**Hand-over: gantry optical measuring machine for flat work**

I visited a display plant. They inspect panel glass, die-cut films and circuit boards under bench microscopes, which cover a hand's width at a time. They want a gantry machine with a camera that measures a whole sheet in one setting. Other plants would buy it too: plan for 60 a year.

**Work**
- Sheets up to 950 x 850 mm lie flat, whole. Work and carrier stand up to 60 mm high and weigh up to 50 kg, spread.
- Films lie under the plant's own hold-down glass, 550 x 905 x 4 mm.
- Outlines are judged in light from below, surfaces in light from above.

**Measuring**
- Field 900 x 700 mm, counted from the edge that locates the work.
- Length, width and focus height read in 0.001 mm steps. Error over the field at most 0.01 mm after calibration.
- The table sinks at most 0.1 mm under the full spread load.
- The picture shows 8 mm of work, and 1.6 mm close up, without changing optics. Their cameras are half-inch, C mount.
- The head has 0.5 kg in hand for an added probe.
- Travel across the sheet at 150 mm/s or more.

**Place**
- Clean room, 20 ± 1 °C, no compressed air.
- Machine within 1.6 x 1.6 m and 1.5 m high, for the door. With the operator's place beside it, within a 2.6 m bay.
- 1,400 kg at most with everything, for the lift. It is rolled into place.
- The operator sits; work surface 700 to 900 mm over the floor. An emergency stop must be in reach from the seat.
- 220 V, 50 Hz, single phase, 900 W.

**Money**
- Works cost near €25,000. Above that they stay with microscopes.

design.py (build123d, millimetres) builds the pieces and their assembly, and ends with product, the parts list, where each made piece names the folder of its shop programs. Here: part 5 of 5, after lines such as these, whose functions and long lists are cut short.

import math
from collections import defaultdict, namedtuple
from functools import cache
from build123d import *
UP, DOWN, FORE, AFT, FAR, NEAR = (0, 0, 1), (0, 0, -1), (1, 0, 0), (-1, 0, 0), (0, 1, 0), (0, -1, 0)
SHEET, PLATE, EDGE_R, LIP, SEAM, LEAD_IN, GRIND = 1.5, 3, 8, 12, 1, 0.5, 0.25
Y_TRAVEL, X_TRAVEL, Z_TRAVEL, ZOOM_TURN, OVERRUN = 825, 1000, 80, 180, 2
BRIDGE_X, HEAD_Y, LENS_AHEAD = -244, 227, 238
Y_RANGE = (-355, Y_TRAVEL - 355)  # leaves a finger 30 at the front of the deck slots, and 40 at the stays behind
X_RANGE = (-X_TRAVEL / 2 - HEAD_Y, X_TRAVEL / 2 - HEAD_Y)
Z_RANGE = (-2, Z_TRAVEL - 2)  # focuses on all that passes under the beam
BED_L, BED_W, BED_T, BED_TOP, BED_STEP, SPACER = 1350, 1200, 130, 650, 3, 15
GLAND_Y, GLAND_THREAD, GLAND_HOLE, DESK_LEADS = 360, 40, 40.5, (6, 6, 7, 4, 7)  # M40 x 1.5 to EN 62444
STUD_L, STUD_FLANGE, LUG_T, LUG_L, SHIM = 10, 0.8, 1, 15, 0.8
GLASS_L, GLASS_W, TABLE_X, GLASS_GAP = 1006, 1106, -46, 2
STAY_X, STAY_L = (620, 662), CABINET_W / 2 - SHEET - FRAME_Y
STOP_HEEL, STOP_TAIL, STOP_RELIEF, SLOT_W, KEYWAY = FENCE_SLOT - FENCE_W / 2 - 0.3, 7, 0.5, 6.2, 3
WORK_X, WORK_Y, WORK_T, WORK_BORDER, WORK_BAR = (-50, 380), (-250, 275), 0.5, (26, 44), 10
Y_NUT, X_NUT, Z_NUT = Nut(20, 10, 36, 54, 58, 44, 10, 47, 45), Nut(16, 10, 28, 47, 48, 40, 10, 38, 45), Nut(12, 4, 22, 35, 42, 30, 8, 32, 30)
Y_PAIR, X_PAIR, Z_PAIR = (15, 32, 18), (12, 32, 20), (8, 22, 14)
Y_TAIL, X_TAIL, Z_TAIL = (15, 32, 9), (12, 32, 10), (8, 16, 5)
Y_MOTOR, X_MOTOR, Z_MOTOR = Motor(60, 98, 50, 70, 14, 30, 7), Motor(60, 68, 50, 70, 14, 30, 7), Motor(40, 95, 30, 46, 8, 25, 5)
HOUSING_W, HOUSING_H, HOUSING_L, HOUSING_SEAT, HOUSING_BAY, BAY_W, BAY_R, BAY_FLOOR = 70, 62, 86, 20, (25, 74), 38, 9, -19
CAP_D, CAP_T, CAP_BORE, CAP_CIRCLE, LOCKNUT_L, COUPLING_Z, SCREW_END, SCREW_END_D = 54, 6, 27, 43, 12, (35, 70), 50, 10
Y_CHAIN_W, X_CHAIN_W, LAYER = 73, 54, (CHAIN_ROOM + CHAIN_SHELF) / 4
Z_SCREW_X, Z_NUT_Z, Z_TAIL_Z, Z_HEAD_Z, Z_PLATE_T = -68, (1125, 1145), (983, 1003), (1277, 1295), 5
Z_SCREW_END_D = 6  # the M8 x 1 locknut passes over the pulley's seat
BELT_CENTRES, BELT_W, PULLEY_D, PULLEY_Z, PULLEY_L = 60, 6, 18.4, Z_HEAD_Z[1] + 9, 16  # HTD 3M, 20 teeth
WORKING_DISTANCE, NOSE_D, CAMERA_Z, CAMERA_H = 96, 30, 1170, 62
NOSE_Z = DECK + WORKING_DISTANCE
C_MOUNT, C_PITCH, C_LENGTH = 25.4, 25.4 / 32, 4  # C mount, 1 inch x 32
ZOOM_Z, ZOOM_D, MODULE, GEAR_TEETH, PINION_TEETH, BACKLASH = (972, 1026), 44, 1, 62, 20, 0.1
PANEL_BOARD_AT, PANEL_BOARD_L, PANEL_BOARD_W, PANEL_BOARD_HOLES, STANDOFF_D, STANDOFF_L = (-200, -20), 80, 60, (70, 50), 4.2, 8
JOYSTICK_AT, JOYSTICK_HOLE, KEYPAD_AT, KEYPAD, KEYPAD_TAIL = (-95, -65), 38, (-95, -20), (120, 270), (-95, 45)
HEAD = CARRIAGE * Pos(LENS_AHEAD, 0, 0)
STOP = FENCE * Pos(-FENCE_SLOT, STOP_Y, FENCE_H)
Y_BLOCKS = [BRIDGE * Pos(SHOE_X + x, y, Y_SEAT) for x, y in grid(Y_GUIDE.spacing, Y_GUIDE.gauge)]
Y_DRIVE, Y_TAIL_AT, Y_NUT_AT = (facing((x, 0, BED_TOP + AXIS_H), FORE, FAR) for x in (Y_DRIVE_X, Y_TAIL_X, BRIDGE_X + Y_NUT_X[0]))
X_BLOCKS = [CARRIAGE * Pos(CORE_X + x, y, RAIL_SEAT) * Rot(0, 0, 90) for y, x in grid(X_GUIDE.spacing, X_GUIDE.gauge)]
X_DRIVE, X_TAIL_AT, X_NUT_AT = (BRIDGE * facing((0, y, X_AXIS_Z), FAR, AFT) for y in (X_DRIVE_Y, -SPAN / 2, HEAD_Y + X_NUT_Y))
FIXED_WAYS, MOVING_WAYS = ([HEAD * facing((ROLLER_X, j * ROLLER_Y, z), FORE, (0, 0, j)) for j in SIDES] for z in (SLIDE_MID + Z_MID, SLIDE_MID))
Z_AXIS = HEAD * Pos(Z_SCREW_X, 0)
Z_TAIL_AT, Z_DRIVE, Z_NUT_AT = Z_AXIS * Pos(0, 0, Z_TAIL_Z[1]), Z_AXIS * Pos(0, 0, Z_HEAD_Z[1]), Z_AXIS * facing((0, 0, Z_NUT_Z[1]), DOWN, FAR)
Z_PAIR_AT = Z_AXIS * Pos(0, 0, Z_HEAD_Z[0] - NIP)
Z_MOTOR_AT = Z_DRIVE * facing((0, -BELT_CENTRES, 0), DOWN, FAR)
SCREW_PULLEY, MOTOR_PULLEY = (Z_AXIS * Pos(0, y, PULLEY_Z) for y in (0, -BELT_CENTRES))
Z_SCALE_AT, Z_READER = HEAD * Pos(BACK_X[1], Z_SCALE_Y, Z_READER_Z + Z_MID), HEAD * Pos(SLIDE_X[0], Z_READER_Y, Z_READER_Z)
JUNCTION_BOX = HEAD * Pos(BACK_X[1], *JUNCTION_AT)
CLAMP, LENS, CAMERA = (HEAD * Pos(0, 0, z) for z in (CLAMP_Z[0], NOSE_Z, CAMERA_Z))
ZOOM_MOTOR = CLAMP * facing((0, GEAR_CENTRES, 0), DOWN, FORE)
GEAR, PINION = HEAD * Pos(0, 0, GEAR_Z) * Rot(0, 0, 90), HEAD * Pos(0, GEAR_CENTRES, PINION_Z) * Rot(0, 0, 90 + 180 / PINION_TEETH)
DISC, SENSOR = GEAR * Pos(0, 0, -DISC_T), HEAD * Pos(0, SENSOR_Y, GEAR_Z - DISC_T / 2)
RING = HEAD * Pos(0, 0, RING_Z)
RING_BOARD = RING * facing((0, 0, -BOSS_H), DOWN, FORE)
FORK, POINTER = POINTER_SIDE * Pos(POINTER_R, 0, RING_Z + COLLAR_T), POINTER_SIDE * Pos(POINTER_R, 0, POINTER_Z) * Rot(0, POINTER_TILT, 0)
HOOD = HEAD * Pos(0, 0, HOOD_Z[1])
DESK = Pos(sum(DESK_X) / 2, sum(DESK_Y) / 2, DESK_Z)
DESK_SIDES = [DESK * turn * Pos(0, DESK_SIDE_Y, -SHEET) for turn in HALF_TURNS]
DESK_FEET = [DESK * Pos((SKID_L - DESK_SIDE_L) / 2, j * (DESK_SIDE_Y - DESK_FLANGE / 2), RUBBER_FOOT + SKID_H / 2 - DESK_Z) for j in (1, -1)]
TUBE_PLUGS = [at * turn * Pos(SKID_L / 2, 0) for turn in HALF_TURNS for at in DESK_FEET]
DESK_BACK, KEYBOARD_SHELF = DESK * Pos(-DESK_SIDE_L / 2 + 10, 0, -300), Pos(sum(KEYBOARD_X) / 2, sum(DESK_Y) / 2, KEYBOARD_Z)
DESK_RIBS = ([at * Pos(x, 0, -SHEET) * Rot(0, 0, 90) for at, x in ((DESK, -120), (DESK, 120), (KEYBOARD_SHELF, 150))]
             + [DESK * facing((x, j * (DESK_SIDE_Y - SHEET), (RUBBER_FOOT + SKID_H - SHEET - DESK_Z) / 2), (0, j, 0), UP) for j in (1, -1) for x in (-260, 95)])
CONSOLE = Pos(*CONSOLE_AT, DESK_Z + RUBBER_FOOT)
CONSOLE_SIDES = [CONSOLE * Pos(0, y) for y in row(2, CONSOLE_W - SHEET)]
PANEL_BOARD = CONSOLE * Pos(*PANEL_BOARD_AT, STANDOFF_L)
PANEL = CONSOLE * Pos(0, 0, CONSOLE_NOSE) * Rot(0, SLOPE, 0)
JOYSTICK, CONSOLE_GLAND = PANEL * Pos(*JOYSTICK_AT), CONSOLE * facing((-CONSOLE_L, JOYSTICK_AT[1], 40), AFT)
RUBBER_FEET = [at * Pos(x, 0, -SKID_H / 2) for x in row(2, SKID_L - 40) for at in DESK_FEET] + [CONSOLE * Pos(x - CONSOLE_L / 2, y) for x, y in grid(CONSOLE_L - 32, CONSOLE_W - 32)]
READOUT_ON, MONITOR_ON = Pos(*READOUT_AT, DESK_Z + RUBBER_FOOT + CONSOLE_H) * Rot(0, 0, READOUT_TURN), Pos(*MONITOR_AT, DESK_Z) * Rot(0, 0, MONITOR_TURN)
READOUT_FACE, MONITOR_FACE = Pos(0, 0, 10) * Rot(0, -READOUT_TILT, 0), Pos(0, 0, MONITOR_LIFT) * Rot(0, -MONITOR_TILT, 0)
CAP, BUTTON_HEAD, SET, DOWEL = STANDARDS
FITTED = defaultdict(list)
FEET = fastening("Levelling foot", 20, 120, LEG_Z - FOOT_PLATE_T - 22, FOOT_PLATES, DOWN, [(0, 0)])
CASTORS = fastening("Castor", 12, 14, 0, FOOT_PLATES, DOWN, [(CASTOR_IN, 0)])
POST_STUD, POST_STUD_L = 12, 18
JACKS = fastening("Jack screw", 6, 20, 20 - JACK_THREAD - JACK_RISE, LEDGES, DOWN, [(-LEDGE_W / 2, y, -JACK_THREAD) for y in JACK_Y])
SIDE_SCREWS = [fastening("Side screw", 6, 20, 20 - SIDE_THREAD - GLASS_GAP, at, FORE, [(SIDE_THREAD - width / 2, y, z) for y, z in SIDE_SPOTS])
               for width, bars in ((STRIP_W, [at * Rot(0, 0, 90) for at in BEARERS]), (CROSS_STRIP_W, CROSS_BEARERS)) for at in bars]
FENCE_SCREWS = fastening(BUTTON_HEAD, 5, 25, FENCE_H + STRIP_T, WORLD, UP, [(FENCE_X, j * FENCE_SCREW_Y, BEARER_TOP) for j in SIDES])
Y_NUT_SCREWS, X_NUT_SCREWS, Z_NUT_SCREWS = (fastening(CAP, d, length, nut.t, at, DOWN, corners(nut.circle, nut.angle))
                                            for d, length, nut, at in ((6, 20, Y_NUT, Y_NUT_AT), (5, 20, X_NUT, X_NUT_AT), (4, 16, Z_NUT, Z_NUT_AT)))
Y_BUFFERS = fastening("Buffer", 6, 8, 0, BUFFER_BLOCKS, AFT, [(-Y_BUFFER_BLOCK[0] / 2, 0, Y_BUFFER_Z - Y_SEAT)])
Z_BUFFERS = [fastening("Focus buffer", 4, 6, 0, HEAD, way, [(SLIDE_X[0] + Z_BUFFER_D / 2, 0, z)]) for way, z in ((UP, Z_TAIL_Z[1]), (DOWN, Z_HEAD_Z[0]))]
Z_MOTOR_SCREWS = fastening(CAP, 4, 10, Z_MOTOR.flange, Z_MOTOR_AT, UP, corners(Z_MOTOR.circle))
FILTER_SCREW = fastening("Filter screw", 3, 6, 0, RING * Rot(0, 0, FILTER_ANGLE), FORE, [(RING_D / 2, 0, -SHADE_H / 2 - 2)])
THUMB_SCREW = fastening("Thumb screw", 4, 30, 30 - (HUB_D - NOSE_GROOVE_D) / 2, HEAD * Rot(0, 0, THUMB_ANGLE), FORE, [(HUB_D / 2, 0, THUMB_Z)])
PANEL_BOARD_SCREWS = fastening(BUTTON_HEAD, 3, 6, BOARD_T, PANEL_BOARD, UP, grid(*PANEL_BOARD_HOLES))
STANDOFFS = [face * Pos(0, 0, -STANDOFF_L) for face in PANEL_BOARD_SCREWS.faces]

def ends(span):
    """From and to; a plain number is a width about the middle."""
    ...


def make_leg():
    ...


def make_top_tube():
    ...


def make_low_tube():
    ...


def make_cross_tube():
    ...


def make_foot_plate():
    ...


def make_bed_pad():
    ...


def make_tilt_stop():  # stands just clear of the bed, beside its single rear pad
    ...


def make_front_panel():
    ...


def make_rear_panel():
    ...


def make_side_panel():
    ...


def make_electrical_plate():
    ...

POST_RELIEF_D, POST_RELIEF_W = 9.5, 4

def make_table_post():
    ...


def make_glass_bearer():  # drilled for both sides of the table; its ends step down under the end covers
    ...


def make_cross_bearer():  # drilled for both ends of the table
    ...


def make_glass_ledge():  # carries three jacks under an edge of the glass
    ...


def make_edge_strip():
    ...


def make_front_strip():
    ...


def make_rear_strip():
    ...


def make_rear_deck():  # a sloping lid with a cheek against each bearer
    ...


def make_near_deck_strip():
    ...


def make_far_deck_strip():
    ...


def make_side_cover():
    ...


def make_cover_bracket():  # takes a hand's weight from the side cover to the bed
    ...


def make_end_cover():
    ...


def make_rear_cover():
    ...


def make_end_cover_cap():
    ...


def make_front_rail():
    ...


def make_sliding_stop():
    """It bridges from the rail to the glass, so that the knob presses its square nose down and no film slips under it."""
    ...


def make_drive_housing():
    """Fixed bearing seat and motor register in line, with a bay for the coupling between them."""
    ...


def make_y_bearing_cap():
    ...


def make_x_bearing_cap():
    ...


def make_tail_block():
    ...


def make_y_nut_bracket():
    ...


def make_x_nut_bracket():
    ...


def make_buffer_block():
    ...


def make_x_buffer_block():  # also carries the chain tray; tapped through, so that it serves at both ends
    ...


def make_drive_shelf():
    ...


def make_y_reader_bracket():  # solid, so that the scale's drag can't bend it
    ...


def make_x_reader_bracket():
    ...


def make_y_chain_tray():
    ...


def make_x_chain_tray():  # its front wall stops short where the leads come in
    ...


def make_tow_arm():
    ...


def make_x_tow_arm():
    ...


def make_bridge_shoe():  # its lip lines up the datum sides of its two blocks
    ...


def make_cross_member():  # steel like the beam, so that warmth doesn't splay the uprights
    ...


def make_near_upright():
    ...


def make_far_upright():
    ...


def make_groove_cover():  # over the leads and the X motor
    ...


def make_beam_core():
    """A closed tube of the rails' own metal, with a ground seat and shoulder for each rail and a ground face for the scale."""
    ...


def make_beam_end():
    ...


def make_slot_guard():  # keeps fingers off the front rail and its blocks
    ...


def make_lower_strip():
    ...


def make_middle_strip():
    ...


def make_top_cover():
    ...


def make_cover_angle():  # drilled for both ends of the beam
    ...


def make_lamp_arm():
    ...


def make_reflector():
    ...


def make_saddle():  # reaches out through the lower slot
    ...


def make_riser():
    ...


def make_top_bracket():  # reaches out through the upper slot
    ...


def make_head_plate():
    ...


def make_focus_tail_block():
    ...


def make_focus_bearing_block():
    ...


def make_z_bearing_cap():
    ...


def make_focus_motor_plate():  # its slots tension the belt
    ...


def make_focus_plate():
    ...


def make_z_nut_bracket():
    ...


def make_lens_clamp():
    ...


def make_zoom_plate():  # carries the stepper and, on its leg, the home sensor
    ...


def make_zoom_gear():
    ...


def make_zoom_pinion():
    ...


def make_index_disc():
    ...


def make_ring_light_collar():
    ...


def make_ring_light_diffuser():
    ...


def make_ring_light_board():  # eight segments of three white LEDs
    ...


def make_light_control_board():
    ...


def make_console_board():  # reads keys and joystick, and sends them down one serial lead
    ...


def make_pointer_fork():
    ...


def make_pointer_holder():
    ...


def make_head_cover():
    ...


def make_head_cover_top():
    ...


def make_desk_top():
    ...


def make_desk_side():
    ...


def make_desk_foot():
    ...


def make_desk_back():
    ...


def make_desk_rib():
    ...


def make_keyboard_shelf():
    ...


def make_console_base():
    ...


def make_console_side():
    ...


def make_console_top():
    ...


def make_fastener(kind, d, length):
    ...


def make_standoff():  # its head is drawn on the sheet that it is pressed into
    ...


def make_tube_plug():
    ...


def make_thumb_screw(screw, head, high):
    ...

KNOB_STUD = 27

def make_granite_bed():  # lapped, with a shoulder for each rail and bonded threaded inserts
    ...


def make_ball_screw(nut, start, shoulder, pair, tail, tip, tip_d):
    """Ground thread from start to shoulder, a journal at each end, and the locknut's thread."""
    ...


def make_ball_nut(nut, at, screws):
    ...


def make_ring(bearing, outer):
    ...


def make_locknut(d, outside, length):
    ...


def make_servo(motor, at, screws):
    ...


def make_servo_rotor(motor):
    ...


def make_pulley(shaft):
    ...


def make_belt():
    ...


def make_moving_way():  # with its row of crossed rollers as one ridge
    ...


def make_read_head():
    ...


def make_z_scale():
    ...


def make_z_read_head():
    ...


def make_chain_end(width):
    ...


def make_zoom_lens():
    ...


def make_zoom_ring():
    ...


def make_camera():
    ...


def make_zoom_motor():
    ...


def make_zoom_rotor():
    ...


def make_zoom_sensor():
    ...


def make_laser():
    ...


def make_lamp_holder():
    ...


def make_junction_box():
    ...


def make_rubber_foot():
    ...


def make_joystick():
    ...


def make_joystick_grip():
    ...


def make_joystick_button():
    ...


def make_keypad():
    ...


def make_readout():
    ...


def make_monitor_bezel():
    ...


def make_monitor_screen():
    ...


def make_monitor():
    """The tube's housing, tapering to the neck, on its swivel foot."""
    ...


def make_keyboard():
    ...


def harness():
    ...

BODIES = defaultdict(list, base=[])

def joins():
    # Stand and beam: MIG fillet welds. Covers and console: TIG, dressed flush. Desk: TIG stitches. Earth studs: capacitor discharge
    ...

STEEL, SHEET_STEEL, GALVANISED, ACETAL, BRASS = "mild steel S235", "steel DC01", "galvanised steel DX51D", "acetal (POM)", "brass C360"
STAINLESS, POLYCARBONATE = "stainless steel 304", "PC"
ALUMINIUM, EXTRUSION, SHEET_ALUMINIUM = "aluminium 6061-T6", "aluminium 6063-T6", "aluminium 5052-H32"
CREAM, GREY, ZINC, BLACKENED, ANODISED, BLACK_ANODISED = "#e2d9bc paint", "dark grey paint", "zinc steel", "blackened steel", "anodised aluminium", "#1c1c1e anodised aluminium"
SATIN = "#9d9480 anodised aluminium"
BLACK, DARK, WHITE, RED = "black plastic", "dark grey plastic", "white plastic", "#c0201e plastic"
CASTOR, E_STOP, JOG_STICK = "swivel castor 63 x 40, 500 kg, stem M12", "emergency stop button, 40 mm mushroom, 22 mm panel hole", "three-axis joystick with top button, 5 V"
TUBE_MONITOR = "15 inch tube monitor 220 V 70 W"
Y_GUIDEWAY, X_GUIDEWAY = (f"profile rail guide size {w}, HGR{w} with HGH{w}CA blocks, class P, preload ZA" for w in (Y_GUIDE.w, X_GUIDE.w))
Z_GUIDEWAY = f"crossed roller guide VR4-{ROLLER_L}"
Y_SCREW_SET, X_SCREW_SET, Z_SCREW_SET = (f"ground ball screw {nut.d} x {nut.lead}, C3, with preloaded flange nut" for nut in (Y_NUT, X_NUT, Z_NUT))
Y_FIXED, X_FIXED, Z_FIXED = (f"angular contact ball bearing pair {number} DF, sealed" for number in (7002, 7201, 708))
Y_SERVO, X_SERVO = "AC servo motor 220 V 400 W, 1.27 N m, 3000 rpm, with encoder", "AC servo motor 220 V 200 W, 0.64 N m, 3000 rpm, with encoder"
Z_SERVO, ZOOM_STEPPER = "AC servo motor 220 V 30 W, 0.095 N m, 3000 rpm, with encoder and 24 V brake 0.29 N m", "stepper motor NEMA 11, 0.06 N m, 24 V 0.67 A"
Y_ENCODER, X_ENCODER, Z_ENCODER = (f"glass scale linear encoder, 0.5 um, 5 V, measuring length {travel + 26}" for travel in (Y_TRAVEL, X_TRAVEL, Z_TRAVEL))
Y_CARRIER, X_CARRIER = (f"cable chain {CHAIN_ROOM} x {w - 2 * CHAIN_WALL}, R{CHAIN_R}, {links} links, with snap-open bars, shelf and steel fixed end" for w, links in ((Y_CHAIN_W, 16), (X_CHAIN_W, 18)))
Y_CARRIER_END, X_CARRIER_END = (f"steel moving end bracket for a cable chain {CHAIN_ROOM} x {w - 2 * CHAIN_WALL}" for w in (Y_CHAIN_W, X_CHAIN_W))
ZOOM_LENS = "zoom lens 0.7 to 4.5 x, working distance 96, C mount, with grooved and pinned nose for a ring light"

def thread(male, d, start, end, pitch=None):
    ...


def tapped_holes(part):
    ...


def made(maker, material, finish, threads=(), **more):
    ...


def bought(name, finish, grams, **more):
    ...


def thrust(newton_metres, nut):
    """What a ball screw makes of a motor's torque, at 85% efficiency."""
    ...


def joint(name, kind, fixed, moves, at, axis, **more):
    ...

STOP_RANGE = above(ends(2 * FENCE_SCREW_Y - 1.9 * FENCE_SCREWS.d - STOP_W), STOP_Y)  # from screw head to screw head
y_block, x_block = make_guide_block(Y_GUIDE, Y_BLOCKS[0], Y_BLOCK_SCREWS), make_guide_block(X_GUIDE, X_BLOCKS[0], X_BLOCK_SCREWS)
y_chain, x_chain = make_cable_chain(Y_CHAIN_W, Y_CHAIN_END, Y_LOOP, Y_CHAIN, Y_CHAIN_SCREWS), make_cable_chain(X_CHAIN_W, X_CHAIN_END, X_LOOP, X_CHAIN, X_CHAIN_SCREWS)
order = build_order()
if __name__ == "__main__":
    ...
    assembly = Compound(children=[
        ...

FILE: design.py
        Z_PAIR_AT * make_ball_screw(Z_NUT, Z_TAIL_Z[1] - Z_PAIR_AT.position.Z, 0, Z_PAIR, Z_TAIL, PULLEY_Z + PULLEY_L - Z_PAIR_AT.position.Z, Z_SCREW_END_D),  # Z ball screw-1
        Z_NUT_AT * make_ball_nut(Z_NUT, Z_NUT_AT, Z_NUT_SCREWS),  # Z ball nut-1
        Z_NUT_AT * make_z_nut_bracket(),  # Z nut bracket-1
        Z_PAIR_AT * make_ring(Z_PAIR, True),  # Z fixed bearing outer-1
        Z_PAIR_AT * make_ring(Z_PAIR, False),  # Z fixed bearing inner-1
        Z_TAIL_AT * Pos(0, 0, -Z_TAIL[2]) * make_ring(Z_TAIL, True),  # Z tail bearing outer-1
        Z_TAIL_AT * Pos(0, 0, -Z_TAIL[2]) * make_ring(Z_TAIL, False),  # Z tail bearing inner-1
        Z_PAIR_AT * Pos(0, 0, Z_PAIR[2]) * make_locknut(Z_PAIR[0], 15, 7),  # Z locknut-1
        Z_PAIR_AT * make_z_bearing_cap(),  # Z bearing cap-1
        Z_MOTOR_AT * make_servo(Z_MOTOR, Z_MOTOR_AT, Z_MOTOR_SCREWS),  # Z motor-1
        Z_MOTOR_AT * make_servo_rotor(Z_MOTOR),  # Z motor rotor-1
        SCREW_PULLEY * make_pulley(Z_SCREW_END_D),  # Screw pulley-1
        MOTOR_PULLEY * make_pulley(Z_MOTOR.shaft),  # Pulley-1
        Z_AXIS * Pos(0, -BELT_CENTRES / 2, PULLEY_Z + 1.5) * make_belt(),  # Belt-1
        Z_SCALE_AT * make_z_scale(),  # Z scale-1
        Z_READER * make_z_read_head(),  # Z read head-1
        JUNCTION_BOX * make_junction_box(),  # Junction box-1
        CLAMP * make_lens_clamp(),  # Lens clamp-1
        LENS * make_zoom_lens(),  # Zoom lens-1
        HEAD * Pos(0, 0, ZOOM_Z[0]) * make_zoom_ring(),  # Zoom ring-1
        CAMERA * make_camera(),  # Camera-1
        CLAMP * make_zoom_plate(),  # Zoom plate-1
        ZOOM_MOTOR * make_zoom_motor(),  # Zoom motor-1
        PINION * make_zoom_rotor(),  # Zoom motor rotor-1
        GEAR * make_zoom_gear(),  # Zoom gear-1
        PINION * make_zoom_pinion(),  # Zoom pinion-1
        DISC * make_index_disc(),  # Index disc-1
        SENSOR * make_zoom_sensor(),  # Zoom home sensor-1
        RING * make_ring_light_collar(),  # Ring light collar-1
        RING_BOARD * make_ring_light_board(),  # Ring light board-1
        RING * make_ring_light_diffuser(),  # Ring light diffuser-1
        *[at * make_thumb_screw(THUMB_SCREW, 12, 10) for at in FITTED["Thumb screw"]],  # Thumb screw
        *[at * make_thumb_screw(FILTER_SCREW, 8, 5) for at in FITTED["Filter screw"]],  # Filter screw
        FORK * make_pointer_fork(),  # Pointer fork-1
        POINTER * make_pointer_holder(),  # Pointer holder-1
        POINTER * make_laser(),  # Laser pointer-1
        HOOD * make_head_cover(),  # Head cover-1
        HOOD * make_head_cover_top(),  # Head cover top-1
        DESK * make_desk_top(),  # Desk top-1
        *[at * make_desk_side() for at in DESK_SIDES],  # Desk side
        *[at * make_desk_foot() for at in DESK_FEET],  # Desk foot
        *[at * make_tube_plug() for at in TUBE_PLUGS],  # Tube plug
        DESK_BACK * make_desk_back(),  # Desk back-1
        *[at * make_desk_rib() for at in DESK_RIBS],  # Desk rib
        KEYBOARD_SHELF * make_keyboard_shelf(),  # Keyboard shelf-1
        *[at * make_rubber_foot() for at in RUBBER_FEET],  # Rubber foot
        CONSOLE * make_console_base(),  # Console base-1
        CONSOLE * make_console_top(),  # Console top-1
        *[at * make_console_side() for at in CONSOLE_SIDES],  # Console side
        *[at * make_standoff() for at in STANDOFFS],  # Standoff
        PANEL_BOARD * make_console_board(),  # Console board-1
        PANEL * Pos(*KEYPAD_AT) * make_keypad(),  # Keypad-1
        JOYSTICK * make_joystick(),  # Joystick-1
        JOYSTICK * make_joystick_grip(),  # Joystick grip-1
        JOYSTICK * make_joystick_button(),  # Joystick button-1
        READOUT_ON * make_readout(),  # Readout-1
        MONITOR_ON * make_monitor(),  # Monitor-1
        MONITOR_ON * MONITOR_FACE * make_monitor_bezel(),  # Monitor bezel-1
        MONITOR_ON * MONITOR_FACE * make_monitor_screen(),  # Monitor screen-1
        KEYBOARD_SHELF * Pos(100, -190) * make_keyboard(),  # Keyboard-1
        *[at * make_fastener(BUTTON_HEAD, 3, 6) for at in FITTED["Button screw M3x6"]],  # Button screw M3x6
        *[at * make_fastener(BUTTON_HEAD, 3, 10) for at in FITTED["Button screw M3x10"]],  # Button screw M3x10
        *[at * make_fastener(BUTTON_HEAD, 4, 8) for at in FITTED["Button screw M4x8"]],  # Button screw M4x8
        *[at * make_fastener(BUTTON_HEAD, 4, 12) for at in FITTED["Button screw M4x12"]],  # Button screw M4x12
        *[at * make_fastener(BUTTON_HEAD, 4, 35) for at in FITTED["Button screw M4x35"]],  # Button screw M4x35
        *[at * make_fastener(BUTTON_HEAD, 5, 25) for at in FITTED["Button screw M5x25"]],  # Button screw M5x25
        *[at * make_fastener(CAP, 2.5, 4) for at in FITTED["Cap screw M2.5x4"]],  # Cap screw M2.5x4
        *[at * make_fastener(CAP, 2.5, 5) for at in FITTED["Cap screw M2.5x5"]],  # Cap screw M2.5x5
        *[at * make_fastener(CAP, 2.5, 8) for at in FITTED["Cap screw M2.5x8"]],  # Cap screw M2.5x8
        *[at * make_fastener(CAP, 2.5, 12) for at in FITTED["Cap screw M2.5x12"]],  # Cap screw M2.5x12
        *[at * make_fastener(CAP, 3, 12) for at in FITTED["Cap screw M3x12"]],  # Cap screw M3x12
        *[at * make_fastener(CAP, 3, 35) for at in FITTED["Cap screw M3x35"]],  # Cap screw M3x35
        *[at * make_fastener(CAP, 4, 10) for at in FITTED["Cap screw M4x10"]],  # Cap screw M4x10
        *[at * make_fastener(CAP, 4, 12) for at in FITTED["Cap screw M4x12"]],  # Cap screw M4x12
        *[at * make_fastener(CAP, 4, 16) for at in FITTED["Cap screw M4x16"]],  # Cap screw M4x16
        *[at * make_fastener(CAP, 4, 25) for at in FITTED["Cap screw M4x25"]],  # Cap screw M4x25
        *[at * make_fastener(CAP, 4, 35) for at in FITTED["Cap screw M4x35"]],  # Cap screw M4x35
        *[at * make_fastener(CAP, 5, 16) for at in FITTED["Cap screw M5x16"]],  # Cap screw M5x16
        *[at * make_fastener(CAP, 5, 20) for at in FITTED["Cap screw M5x20"]],  # Cap screw M5x20
        *[at * make_fastener(CAP, 5, 25) for at in FITTED["Cap screw M5x25"]],  # Cap screw M5x25
        *[at * make_fastener(CAP, 5, 30) for at in FITTED["Cap screw M5x30"]],  # Cap screw M5x30
        *[at * make_fastener(CAP, 5, 60) for at in FITTED["Cap screw M5x60"]],  # Cap screw M5x60
        *[at * make_fastener(CAP, 6, 20) for at in FITTED["Cap screw M6x20"]],  # Cap screw M6x20
        *[at * make_fastener(CAP, 6, 30) for at in FITTED["Cap screw M6x30"]],  # Cap screw M6x30
        *[at * make_fastener(CAP, 6, 60) for at in FITTED["Cap screw M6x60"]],  # Cap screw M6x60
        *[at * make_fastener(CAP, 8, 20) for at in FITTED["Cap screw M8x20"]],  # Cap screw M8x20
        *[at * make_fastener(CAP, 8, 25) for at in FITTED["Cap screw M8x25"]],  # Cap screw M8x25
        *[at * make_fastener(CAP, 8, 30) for at in FITTED["Cap screw M8x30"]],  # Cap screw M8x30
        *[at * make_fastener(CAP, 8, 55) for at in FITTED["Cap screw M8x55"]],  # Cap screw M8x55
        *[at * make_fastener(DOWEL, 4, 20) for at in FITTED["Dowel 4x20"]],  # Dowel 4x20
        *[at * make_fastener(DOWEL, 6, 20) for at in FITTED["Dowel 6x20"]],  # Dowel 6x20

        *[at * make_fastener(DOWEL, 6, 24) for at in FITTED["Dowel 6x24"]],  # Dowel 6x24
        *[at * make_fastener(DOWEL, 8, 40) for at in FITTED["Dowel 8x40"]],  # Dowel 8x40
        *[at * make_fastener(DOWEL, 12, 24) for at in FITTED["Dowel 12x24"]],  # Dowel 12x24
        *[at * make_fastener(SET, 3, 5) for at in FITTED["Set screw M3x5"]],  # Set screw M3x5
        *[at * make_fastener(SET, 3, 6) for at in FITTED["Set screw M3x6"]],  # Set screw M3x6
        *[at * make_fastener(SET, 4, 8) for at in FITTED["Set screw M4x8"]],  # Set screw M4x8
    ])

    product = {
        "name": "Gantry optical measuring machine",
        "yearly": 60,
        "pieces": {
            "Leg": made(make_leg, STEEL, GREY),
            "Top tube": made(make_top_tube, STEEL, GREY),
            "Low tube": made(make_low_tube, STEEL, GREY),
            "Cross tube": made(make_cross_tube, STEEL, GREY),
            "Foot plate": made(make_foot_plate, STEEL, GREY),
            "Bed pad": made(make_bed_pad, STEEL, GREY),
            "Tilt stop": made(make_tilt_stop, STEEL, GREY),
            "Levelling foot": bought("levelling foot M20 x 120, base 80", ZINC, 850, threads=[thread(True, FEET.d, -12, -FEET.length)]),
            "Foot nut": {"bought": "ISO4032 M20"},
            "Castor": bought(CASTOR, ZINC, 580, threads=[thread(True, CASTORS.d, 0, -CASTORS.length)]),
            "Castor wheel": bought(CASTOR, BLACK, 160),
            "Front panel": made(make_front_panel, SHEET_STEEL, CREAM),
            "Rear panel": made(make_rear_panel, SHEET_STEEL, CREAM),
            "Side panel": made(make_side_panel, SHEET_STEEL, CREAM),
            "Fan": bought("fan 120 x 25, 24 V 3 W", BLACK, 160),
            "Mains inlet": bought("IEC C14 inlet with two-pole switch and 6.3 A fuses, 250 V 10 A", BLACK, 40),
            "Cabinet gland": bought("split cable gland M40 x 1.5 with strain relief, five ways", BLACK, 40, threads=[thread(True, GLAND_THREAD, 0, -14, 1.5)]),
            "Console gland": bought("split cable gland M40 x 1.5 with strain relief, one way", BLACK, 40, threads=[thread(True, GLAND_THREAD, 0, -14, 1.5)]),
            "Gland nut": bought("gland locknut M40 x 1.5", BLACK, 8, threads=[thread(False, GLAND_THREAD, 0, -7, 1.5)]),
            "Earth stud": bought("weld stud ISO 13918 PT M4 x 10", "copper", 1, material=STEEL, threads=[thread(True, 4, STUD_FLANGE, STUD_L)]),
            "Lock nut M3": {"bought": "ISO10511 M3"},
            "Lock nut M4": {"bought": "ISO10511 M4"},
            "Washer M4": {"bought": "ISO7089 M4"},
            "Electrical plate": made(make_electrical_plate, GALVANISED, ZINC),
            "Servo drive": bought("AC servo drive 220 V 400 W, 2.8 A, 8.4 A peak, with safe torque off and dynamic brake", DARK, 1100),
            "Focus drive": bought("AC servo drive 220 V 50 W, 0.7 A, 2.1 A peak, with safe torque off and brake output", DARK, 900),
            "Motion controller": bought("motion controller 24 V 12 W: three servo axes, stepper driver 1 A, three scale counters, 16 inputs, 16 isolated outputs, two serial ports with 5 V", "blue paint", 900),
            "Control supply": bought("enclosed power supply 220 V to 24 V 4.5 A", "aluminium", 480),
            "Light supply": bought("enclosed power supply 220 V to 12 V 3 A", "aluminium", 230),
            "Mains filter": bought("mains filter 250 V 10 A", ZINC, 300),
            "Computer": bought("industrial computer with frame grabber, 220 V 120 W", "light grey paint", 7500),
            "DIN rail": bought("top-hat rail EN 60715 35 x 7.5, 310 long", ZINC, 105),
            "Breaker": bought("two-pole circuit breaker C6, 230 V", WHITE, 220),
            "Contactor": bought("contactor 230 V 9 A with mirror contact, coil 24 V with suppressor diode", DARK, 480),
            "Safety relay": bought("two-channel safety relay 24 V 2 W, with feedback loop and delayed contacts", "yellow plastic", 190),
            "Terminal blocks": bought("shrouded terminal blocks L, N and PE, 250 V 24 A", "grey plastic", 150),
            "Earth lug": bought("toothed ring terminal M4 for the earth wire", "tin", 2),
            "Light control board": made(make_light_control_board, "FR4", "green plastic"),
            "Apron stay": bought("hexagon spacer M4 x 125, male and female", ZINC, 54, threads=[thread(True, 4, 0, -8), thread(False, 4, STAY_L, STAY_L - 10)]),
            "Hex spacer": bought("hexagon spacer M4 x 15, male and female", ZINC, 6, threads=[thread(True, 4, 0, -8), thread(False, 4, SPACER, SPACER - 10)]),
            "Granite bed": bought("granite surface plate 1350 x 1200 x 130, grade 00, with rail seats and stainless inserts", "#2e3133 paint", 641000, material="granite", threads=tapped_holes(make_granite_bed())),
            "Table post": made(make_table_post, STEEL, ZINC, [thread(True, POST_STUD, -POST_RELIEF_W, -POST_STUD_L)]),
            "Glass bearer": made(make_glass_bearer, STEEL, ZINC),
            "Cross bearer": made(make_cross_bearer, STEEL, ZINC),
            "Glass ledge": made(make_glass_ledge, STEEL, ZINC),
            "Side screw": bought("set screw M6 x 20 with nylon tip and locking patch", BLACKENED, 3, threads=[thread(True, SIDE_SCREWS[0].d, 0, GLASS_GAP - SIDE_SCREWS[0].length)]),
            "Jack screw": bought("thrust screw M6 x 20 with nylon pad and locking patch", ZINC, 3, threads=[thread(True, JACKS.d, 0, 3 - JACKS.length)]),
            "Edge strip": made(make_edge_strip, EXTRUSION, ANODISED),
            "Front strip": made(make_front_strip, EXTRUSION, ANODISED),
            "Rear strip": made(make_rear_strip, EXTRUSION, ANODISED),
            "Table glass": bought("float glass 1006 x 1106 x 25, edges polished, underside frosted", "#8db398 plastic", 69500, material="glass"),
            "Work piece": bought("die-cut frame 430 x 525 x 0.5, being measured", "#45413f plastic", 45, material="PET", prop=True),
            "Hold-down glass": bought("float glass 550 x 905 x 4, edges polished", "clear", 5000, material="glass"),
            "Rear deck": made(make_rear_deck, SHEET_STEEL, CREAM),
            "Near deck strip": made(make_near_deck_strip, SHEET_STEEL, CREAM),
            "Far deck strip": made(make_far_deck_strip, SHEET_STEEL, CREAM),
            "Side cover": made(make_side_cover, SHEET_STEEL, CREAM),
            "Cover bracket": made(make_cover_bracket, GALVANISED, ZINC),
            "End cover": made(make_end_cover, SHEET_STEEL, CREAM),
            "Rear cover": made(make_rear_cover, SHEET_STEEL, CREAM),
            "End cover cap": made(make_end_cover_cap, SHEET_STEEL, CREAM),
            "Stop button": bought(E_STOP, "chrome", 25, threads=[thread(True, 22, 0, -16, 1)]),
            "Stop button mushroom": bought(E_STOP, RED, 12),
            "Stop button contacts": bought("contact block with M22 ring nut, two NC contacts 24 V 3 A", BLACK, 30, threads=[thread(False, 22, -SHEET, -19, 1)]),  # the stop button's lead ends here
            "Front rail": made(make_front_rail, EXTRUSION, ANODISED),
            "Sliding stop": made(make_sliding_stop, ACETAL, WHITE),
            "Stop knob": bought("fluted knob with stud M5 x 27", RED, 9, threads=[thread(True, 5, 0, -KNOB_STUD)]),
            "Slot nut": bought("T-slot nut M5 for a 6 mm slot", ZINC, 6, threads=[thread(False, 5, KEYWAY - 1, -8)]),
            "Y rail": bought(Y_GUIDEWAY, "steel", 2600),
            "Y block": bought(Y_GUIDEWAY, "steel", 300, threads=tapped_holes(y_block)),
            "Y ball screw": bought(Y_SCREW_SET, "steel", 2400, threads=[thread(True, Y_PAIR[0], HOUSING_SEAT - 2, HOUSING_SEAT + LOCKNUT_L, 1)]),
            "Y ball nut": bought(Y_SCREW_SET, "steel", 360),
            "Y fixed bearing outer": bought(Y_FIXED, "steel", 36),
            "Y fixed bearing inner": bought(Y_FIXED, "steel", 26),
            "Y tail bearing outer": {"bought": "BEARING 6002"},
            "Y tail bearing inner": {"bought": "BEARING 6002"},
            "Y locknut": bought("precision locknut M15 x 1", BLACKENED, 22, threads=[thread(False, Y_PAIR[0], 0, 10, 1)]),
            "Drive housing": made(make_drive_housing, ALUMINIUM, ANODISED),
            "Y bearing cap": made(make_y_bearing_cap, ALUMINIUM, ANODISED),
            "Coupling": bought("bellows coupling with clamp hubs, bores 10 and 14, 5 N m", "stainless steel", 55),
            "Y motor": bought(Y_SERVO, "black paint", 950),
            "Y motor rotor": bought(Y_SERVO, "steel", 350),
            "Tail block": made(make_tail_block, ALUMINIUM, ANODISED),
            "Y nut bracket": made(make_y_nut_bracket, ALUMINIUM, ANODISED),
            "Buffer block": made(make_buffer_block, ALUMINIUM, ANODISED),
            "X buffer block": made(make_x_buffer_block, ALUMINIUM, BLACK_ANODISED),
            "Buffer": bought("rubber buffer 25 x 20 with M6 stud", "black rubber", 20, threads=[thread(True, Y_BUFFERS.d, 0, -Y_BUFFERS.length)]),
            "Limit switch": bought("inductive limit and home switch, front sensing 4 mm, NC, 24 V 15 mA", "orange plastic", 12),
            "Focus limit switch": bought("inductive limit and home switch, top sensing 4 mm on all metals, NC, 24 V 15 mA", "orange plastic", 12),
            "Y scale": bought(Y_ENCODER, ANODISED, 1150),
            "Y scale end": bought(Y_ENCODER, BLACK, 40),
            "Y read head": bought(Y_ENCODER, GREY, 90, threads=tapped_holes(make_read_head())),
            "Y reader bracket": made(make_y_reader_bracket, ALUMINIUM, ANODISED),
            "Y chain tray": made(make_y_chain_tray, GALVANISED, ZINC),
            "Y cable chain": bought(Y_CARRIER, BLACK, 680, threads=tapped_holes(y_chain)),
            "Y chain end": bought(Y_CARRIER_END, ZINC, 170, threads=tapped_holes(make_chain_end(Y_CHAIN_W))),
            "Tow arm": made(make_tow_arm, GALVANISED, ZINC),
            "Bridge shoe": made(make_bridge_shoe, ALUMINIUM, ANODISED),
            "Cross member": made(make_cross_member, STEEL, ZINC),
            "Lamp arm": made(make_lamp_arm, SHEET_ALUMINIUM, "aluminium"),
            "Reflector": made(make_reflector, SHEET_ALUMINIUM, "aluminium"),
            "Lamp holder": bought("G5 lamp holder 500 V 2 A", WHITE, 7, threads=tapped_holes(make_lamp_holder())),
            "Lamp": bought("LED tube lamp T5, 12 V 14 W, dimmable, 1149 long", WHITE, 130),  # the two pins of each cap are drawn as one
            "Near upright": made(make_near_upright, ALUMINIUM, SATIN),
            "Far upright": made(make_far_upright, ALUMINIUM, SATIN),
            "Groove cover": made(make_groove_cover, SHEET_ALUMINIUM, SATIN),
            "Beam core": made(make_beam_core, STEEL, "black paint"),
            "Beam end": made(make_beam_end, STEEL, "black paint"),
            "Slot guard": made(make_slot_guard, SHEET_STEEL, "black paint"),
            "Lower strip": made(make_lower_strip, SHEET_STEEL, CREAM),
            "Middle strip": made(make_middle_strip, SHEET_STEEL, CREAM),
            "Top cover": made(make_top_cover, SHEET_STEEL, CREAM, inside="black paint"),
            "Cover angle": made(make_cover_angle, EXTRUSION, BLACK_ANODISED),
            "X rail": bought(X_GUIDEWAY, BLACKENED, 1700),
            "X block": bought(X_GUIDEWAY, BLACKENED, 180, threads=tapped_holes(x_block)),
            "X ball screw": bought(X_SCREW_SET, "steel", 1600, threads=[thread(True, X_PAIR[0], HOUSING_SEAT - 2, HOUSING_SEAT + LOCKNUT_L, 1)]),
            "X ball nut": bought(X_SCREW_SET, "steel", 210),
            "X fixed bearing outer": bought(X_FIXED, "steel", 44),
            "X fixed bearing inner": bought(X_FIXED, "steel", 30),
            "X tail bearing outer": {"bought": "BEARING 6201"},
            "X tail bearing inner": {"bought": "BEARING 6201"},
            "X locknut": bought("precision locknut M12 x 1", BLACKENED, 18, threads=[thread(False, X_PAIR[0], 0, 10, 1)]),
            "X bearing cap": made(make_x_bearing_cap, ALUMINIUM, ANODISED),
            "X motor": bought(X_SERVO, "black paint", 580),
            "X motor rotor": bought(X_SERVO, "steel", 220),
            "Drive shelf": made(make_drive_shelf, ALUMINIUM, BLACK_ANODISED),
            "X nut bracket": made(make_x_nut_bracket, ALUMINIUM, BLACK_ANODISED),
            "X scale": bought(X_ENCODER, ANODISED, 1400),
            "X scale end": bought(X_ENCODER, BLACK, 40),
            "Scale sleeve": bought("steel spacer sleeve 7 x 4.3 x 12", ZINC, 2),
            "X read head": bought(X_ENCODER, GREY, 90, threads=tapped_holes(make_read_head())),
            "X reader bracket": made(make_x_reader_bracket, GALVANISED, ZINC),
            "X chain tray": made(make_x_chain_tray, GALVANISED, ZINC),
            "X cable chain": bought(X_CARRIER, BLACK, 660, threads=tapped_holes(x_chain)),
            "X chain end": bought(X_CARRIER_END, ZINC, 140, threads=tapped_holes(make_chain_end(X_CHAIN_W))),
            "X tow arm": made(make_x_tow_arm, GALVANISED, ZINC),
            "Saddle": made(make_saddle, ALUMINIUM, BLACK_ANODISED),
            "Riser": made(make_riser, ALUMINIUM, BLACK_ANODISED),
            "Top bracket": made(make_top_bracket, ALUMINIUM, BLACK_ANODISED),
            "Head plate": made(make_head_plate, ALUMINIUM, BLACK_ANODISED),
            "Z fixed way": bought(Z_GUIDEWAY, "steel", 125),
            "Z moving way": bought(Z_GUIDEWAY, "steel", 140, threads=tapped_holes(make_moving_way())),
            "Focus plate": made(make_focus_plate, ALUMINIUM, BLACK_ANODISED),
            "Focus tail block": made(make_focus_tail_block, ALUMINIUM, BLACK_ANODISED),
            "Focus bearing block": made(make_focus_bearing_block, ALUMINIUM, BLACK_ANODISED),
            "Focus motor plate": made(make_focus_motor_plate, SHEET_ALUMINIUM, "aluminium"),
            "Focus buffer": bought("rubber buffer 15 x 15 with M4 stud", "black rubber", 5, threads=[thread(True, Z_BUFFERS[0].d, 0, -Z_BUFFERS[0].length)]),
            "Z ball screw": bought(Z_SCREW_SET, "steel", 240, threads=[thread(True, Z_PAIR[0], Z_PAIR[2] - 2, Z_PAIR[2] + LOCKNUT_L, 1)]),
            "Z ball nut": bought(Z_SCREW_SET, "steel", 60),
            "Z nut bracket": made(make_z_nut_bracket, ALUMINIUM, BLACK_ANODISED),
            "Z fixed bearing outer": bought(Z_FIXED, "steel", 15),
            "Z fixed bearing inner": bought(Z_FIXED, "steel", 10),
            "Z tail bearing outer": {"bought": "BEARING 688"},
            "Z tail bearing inner": {"bought": "BEARING 688"},
            "Z locknut": bought("precision locknut M8 x 1", BLACKENED, 6, threads=[thread(False, Z_PAIR[0], 0, 7, 1)]),
            "Z bearing cap": made(make_z_bearing_cap, ALUMINIUM, BLACK_ANODISED),
            "Z motor": bought(Z_SERVO, "black paint", 520),
            "Z motor rotor": bought(Z_SERVO, "steel", 130),
            "Pulley": bought("timing pulley HTD 3M, 20 teeth, clamp hub, bore 8", "aluminium", 10),  # teeth left undrawn, as on the belt
            "Screw pulley": bought("timing pulley HTD 3M, 20 teeth, clamp hub, bore 6", "aluminium", 11),
            "Belt": bought("toothed belt HTD 180-3M-6, 3 mm pitch", "black rubber", 3, material="rubber"),
            "Z scale": bought(Z_ENCODER, ANODISED, 90),
            "Z read head": bought(Z_ENCODER, GREY, 20, threads=tapped_holes(make_z_read_head())),
            "Junction box": bought("passive distribution box, eight keyed sockets, 24 V 2 A", "yellow plastic", 80),
            "Lens clamp": made(make_lens_clamp, ALUMINIUM, BLACK_ANODISED),
            "Zoom lens": bought(ZOOM_LENS, BLACK_ANODISED, 480, threads=[thread(True, C_MOUNT, CAMERA_Z - NOSE_Z, CAMERA_Z - NOSE_Z + C_LENGTH, C_PITCH)]),
            "Zoom ring": bought(ZOOM_LENS, BLACK_ANODISED, 80),
            "Camera": bought("half-inch colour CCD camera, C mount, 12 V 3 W", "light grey paint", 190, threads=[thread(False, C_MOUNT, 0, C_LENGTH + 2, C_PITCH)]),
            "Zoom plate": made(make_zoom_plate, GALVANISED, ZINC),
            "Zoom motor": bought(ZOOM_STEPPER, "black paint", 85, threads=tapped_holes(make_zoom_motor())),
            "Zoom motor rotor": bought(ZOOM_STEPPER, "steel", 25),
            "Zoom gear": made(make_zoom_gear, ACETAL, WHITE),
            "Zoom pinion": made(make_zoom_pinion, BRASS, "brass"),
            "Index disc": made(make_index_disc, SHEET_ALUMINIUM, BLACK_ANODISED),
            "Zoom home sensor": bought("slotted photo sensor, home switch and encoder, 24 V 15 mA", BLACK, 4),
            "Ring light collar": made(make_ring_light_collar, ALUMINIUM, "polished aluminium"),
            "Ring light board": made(make_ring_light_board, "FR4", WHITE),
            "Ring light diffuser": made(make_ring_light_diffuser, POLYCARBONATE, WHITE),  # clear and frosted
            "Thumb screw": bought("knurled thumb screw M4 x 30", "chrome", 11, threads=[thread(True, THUMB_SCREW.d, 0, -THUMB_SCREW.length)]),
            "Filter screw": bought("knurled thumb screw M3 x 6", "chrome", 2, threads=[thread(True, FILTER_SCREW.d, 0, -FILTER_SCREW.length)]),
            "Pointer fork": made(make_pointer_fork, STAINLESS, "stainless steel"),
            "Pointer holder": made(make_pointer_holder, ALUMINIUM, BLACK_ANODISED),
            "Laser pointer": bought("laser module 650 nm 1 mW, 12 V 20 mA, 8 x 32", "brass", 8),
            "Head cover": made(make_head_cover, SHEET_STEEL, CREAM),
            "Head cover top": made(make_head_cover_top, SHEET_STEEL, CREAM),
            "Desk top": made(make_desk_top, SHEET_STEEL, CREAM),
            "Desk side": made(make_desk_side, SHEET_STEEL, CREAM),
            "Desk foot": made(make_desk_foot, STEEL, CREAM),
            "Tube plug": bought("ribbed plug for a tube 40 x 20 x 2", BLACK, 5, material="PE"),  # its ribs are drawn squeezed
            "Desk back": made(make_desk_back, SHEET_STEEL, CREAM),
            "Desk rib": made(make_desk_rib, SHEET_STEEL, CREAM),
            "Keyboard shelf": made(make_keyboard_shelf, SHEET_STEEL, CREAM),
            "Rubber foot": {"bought": "FOOT 20x8"},
            "Console base": made(make_console_base, SHEET_STEEL, CREAM),
            "Console top": made(make_console_top, SHEET_STEEL, CREAM),
            "Console side": made(make_console_side, SHEET_STEEL, CREAM),
            "Standoff": bought("self-clinching standoff M3 x 8", ZINC, 0.5, threads=[thread(False, PANEL_BOARD_SCREWS.d, STANDOFF_L, 0)]),
            "Console board": made(make_console_board, "FR4", "green plastic"),
            "Keypad": bought("self-adhesive membrane keypad, 3 x 6 matrix, 5 V", DARK, 45),
            "Joystick": bought(JOG_STICK, "black rubber", 90),
            "Joystick grip": bought(JOG_STICK, BLACK, 40),
            "Joystick button": bought(JOG_STICK, RED, 2),
            "Readout": bought("three-axis digital readout on its foot, 24 V 10 W", DARK, 2000, threads=tapped_holes(make_readout())),
            "Monitor": bought(TUBE_MONITOR, "grey plastic", 7000),
            "Monitor bezel": bought(TUBE_MONITOR, DARK, 1500),
            "Monitor screen": bought(TUBE_MONITOR, "#b9c8f0 plastic", 3000),
            "Keyboard": bought("USB keyboard 5 V", BLACK, 700),
            "Button screw M3x6": {"bought": "ISO7380 M3x6"},
            "Button screw M3x10": {"bought": "ISO7380 M3x10"},
            "Button screw M4x8": {"bought": "ISO7380 M4x8"},
            "Button screw M4x12": {"bought": "ISO7380 M4x12"},
            "Button screw M4x35": {"bought": "ISO7380 M4x35"},
            "Button screw M5x25": {"bought": "ISO7380 M5x25", "finish": ZINC},
            "Cap screw M2.5x4": {"bought": "ISO4762 M2.5x4"},
            "Cap screw M2.5x5": {"bought": "ISO4762 M2.5x5"},
            "Cap screw M2.5x8": {"bought": "ISO4762 M2.5x8"},
            "Cap screw M2.5x12": {"bought": "ISO4762 M2.5x12"},
            "Cap screw M3x12": {"bought": "ISO4762 M3x12"},
            "Cap screw M3x35": {"bought": "ISO4762 M3x35"},
            "Cap screw M4x10": {"bought": "ISO4762 M4x10"},
            "Cap screw M4x12": {"bought": "ISO4762 M4x12"},
            "Cap screw M4x16": {"bought": "ISO4762 M4x16"},
            "Cap screw M4x25": {"bought": "ISO4762 M4x25"},
            "Cap screw M4x35": {"bought": "ISO4762 M4x35"},
            "Cap screw M5x16": {"bought": "ISO4762 M5x16"},
            "Cap screw M5x20": {"bought": "ISO4762 M5x20"},
            "Cap screw M5x25": {"bought": "ISO4762 M5x25"},
            "Cap screw M5x30": {"bought": "ISO4762 M5x30"},
            "Cap screw M5x60": {"bought": "ISO4762 M5x60"},
            "Cap screw M6x20": {"bought": "ISO4762 M6x20"},
            "Cap screw M6x30": {"bought": "ISO4762 M6x30"},
            "Cap screw M6x60": {"bought": "ISO4762 M6x60"},
            "Cap screw M8x20": {"bought": "ISO4762 M8x20"},
            "Cap screw M8x25": {"bought": "ISO4762 M8x25"},
            "Cap screw M8x30": {"bought": "ISO4762 M8x30"},
            "Cap screw M8x55": {"bought": "ISO4762 M8x55"},
            "Dowel 4x20": {"bought": "ISO2338 4x20"},
            "Dowel 6x20": {"bought": "ISO2338 6x20"},
            "Dowel 6x24": {"bought": "ISO2338 6x24"},
            "Dowel 8x40": {"bought": "ISO2338 8x40"},
            "Dowel 12x24": {"bought": "ISO2338 12x24"},
            "Set screw M3x5": {"bought": "ISO4026 M3x5"},
            "Set screw M3x6": {"bought": "ISO4026 M3x6"},
            "Set screw M4x8": {"bought": "ISO4026 M4x8"},
        },
        "bodies": dict(BODIES),
        "joins": joins(),
        "joints": [
            joint("Y", "slide", "base", "bridge", Y_BLOCKS[0], FORE, range=Y_RANGE),
            joint("X", "slide", "bridge", "carriage", X_BLOCKS[0], FAR, range=X_RANGE),
            joint("Z", "slide", "carriage", "slide", MOVING_WAYS[0], UP, range=Z_RANGE),
            joint("zoom", "hinge", "slide", "zoom", GEAR, UP, range=ends(ZOOM_TURN)),
            joint("Y screw", "hinge", "base", "Y screw", Y_DRIVE, FORE),
            joint("X screw", "hinge", "bridge", "X screw", X_DRIVE, FAR),
            joint("Z screw", "hinge", "carriage", "Z screw", Z_DRIVE, UP),
            joint("Z rotor", "hinge", "carriage", "Z rotor", Z_MOTOR_AT, UP),
            joint("zoom rotor", "hinge", "slide", "zoom rotor", ZOOM_MOTOR, UP),
            joint("work stop", "slide", "base", "stop", STOP, FAR, range=STOP_RANGE, holds_by=["Sliding stop-1", "Front rail-1"]),
        ],
        "stops": [{"joint": "work stop", "at": end, "between": ["Sliding stop-1", head]} for end, head in zip(STOP_RANGE, FENCE_SCREWS.copies)],
        "couples": [
            *[{"follows": f"{axis} screw", "drive": axis, "ratio": -360 / nut.lead, "between": [f"{axis} ball screw-1", f"{axis} ball nut-1"], "unit": True} for axis, nut in zip("YXZ", (Y_NUT, X_NUT, Z_NUT))],
            {"follows": "Z rotor", "drive": "Z screw", "between": ["Pulley-1", "Screw pulley-1"], "belt": "Belt-1"},
            {"follows": "zoom rotor", "drive": "zoom", "ratio": -GEAR_TEETH / PINION_TEETH, "between": ["Zoom pinion-1", "Zoom gear-1"]},
        ],
        "drives": [
            {"joint": "Y", "by": ["Y motor-1", "Y motor rotor-1"], "rated": thrust(1.27, Y_NUT), "peak": thrust(3.8, Y_NUT), "speed": 200},
            {"joint": "X", "by": ["X motor-1", "X motor rotor-1"], "rated": thrust(0.64, X_NUT), "peak": thrust(1.9, X_NUT), "speed": 200},
            {"joint": "Z", "by": ["Z motor-1", "Z motor rotor-1"], "rated": thrust(0.095, Z_NUT), "peak": thrust(0.14, Z_NUT), "speed": 30, "brake": True},  # the drive limits the torque, to spare lens and glass
            {"joint": "zoom", "by": ["Zoom motor-1", "Zoom motor rotor-1"], "rated": 0.1, "peak": 0.16, "speed": 72},
        ],
        "tools": [{"on": "Zoom lens-1", "at": list(LENS.position), "payload_kg": 0.5}],
        # 220 V, 4 A: inlet with switch and fuses, breaker, filter, terminals. From there to both supplies, the computer and the monitor, and through two contactors
        #   in series to the three drives. The earth wire goes to its own screw in the electrical plate, and on to every panel and apron, the table frame, the bridge and the head.
        # Drives: an orange 4 x 0.75 lead to each motor (Y 8.1 A and X 4.2 A at peak from 8.4 A drives; Z 0.7 A from a 2.1 A drive, with the pair for its brake), a grey one to each encoder.
        # 24 V, 4.5 A from the control supply: motion controller, Z brake (0.3 A, by way of the controller's lead to its drive), fan, safety relay, contactor coils, readout.
        # Stop buttons: two NC contacts on each, in series from button to button, to the safety relay. It has the controller brake all axes at once, and 0.2 s later opens each drive's safe torque off and drops both
        #   contactors; the Z brake closes. A key resets it through the controller, but only if the mirror contacts of both contactors, in its feedback loop, have closed.
        # Motion controller: a lead to each drive, to the X and Y limit switches and the readout; a screened lead of its own to each of the three read heads; one multicore to the
        #   head's junction box for the Z limit switches, the zoom stepper (0.67 A) and its home sensor. That is 8 of its inputs; the lights and the reset take 7 outputs.
        # 5 V, 0.1 A with the controller's RS-485 lead: console board, which reads the joystick's three axes and button and scans the keypad.
        # 12 V, 3 A from the light supply: light control board, and from it one multicore to the junction box for ring light (0.15 A) and pointer, and a switched pair to the lamp (1.2 A).
        # Camera: video and 12 V, 0.25 A in one shielded lead from the frame grabber.
        "cables": harness(),
        # Cables are laid before the covers go on, and welded groups are coated before anything is screwed to them; neither has a step
        "order": order,
        "show": [
            {"light": True, "seconds": 0.3},
            {"move": {"Z": 48, "zoom": -60}, "seconds": 2},
            {"move": {"X": WORK_Y[0] - HEAD_Y, "Y": WORK_X[0] - LENS.position.X}, "seconds": 2.5},
            {"move": {"Z": 0, "zoom": 30}, "seconds": 2},
            {"move": {"Y": WORK_X[1] - LENS.position.X}, "seconds": 2.2},
            {"move": {"X": 0, "Y": 0, "zoom": 0}, "seconds": 2.5},
        ],
        "tolerances": {"together": [[a, "Cross member"] for a in ("Bridge shoe", "Near upright", "Far upright")] + [["Head plate", "Saddle"], ["Focus plate", "Lens clamp"]]},
        "carries": [{"on": ["Table glass-1"], "newtons": 490}],
        "spec": {"grams": 1085000, "volts": 220, "watts": 900},
    }
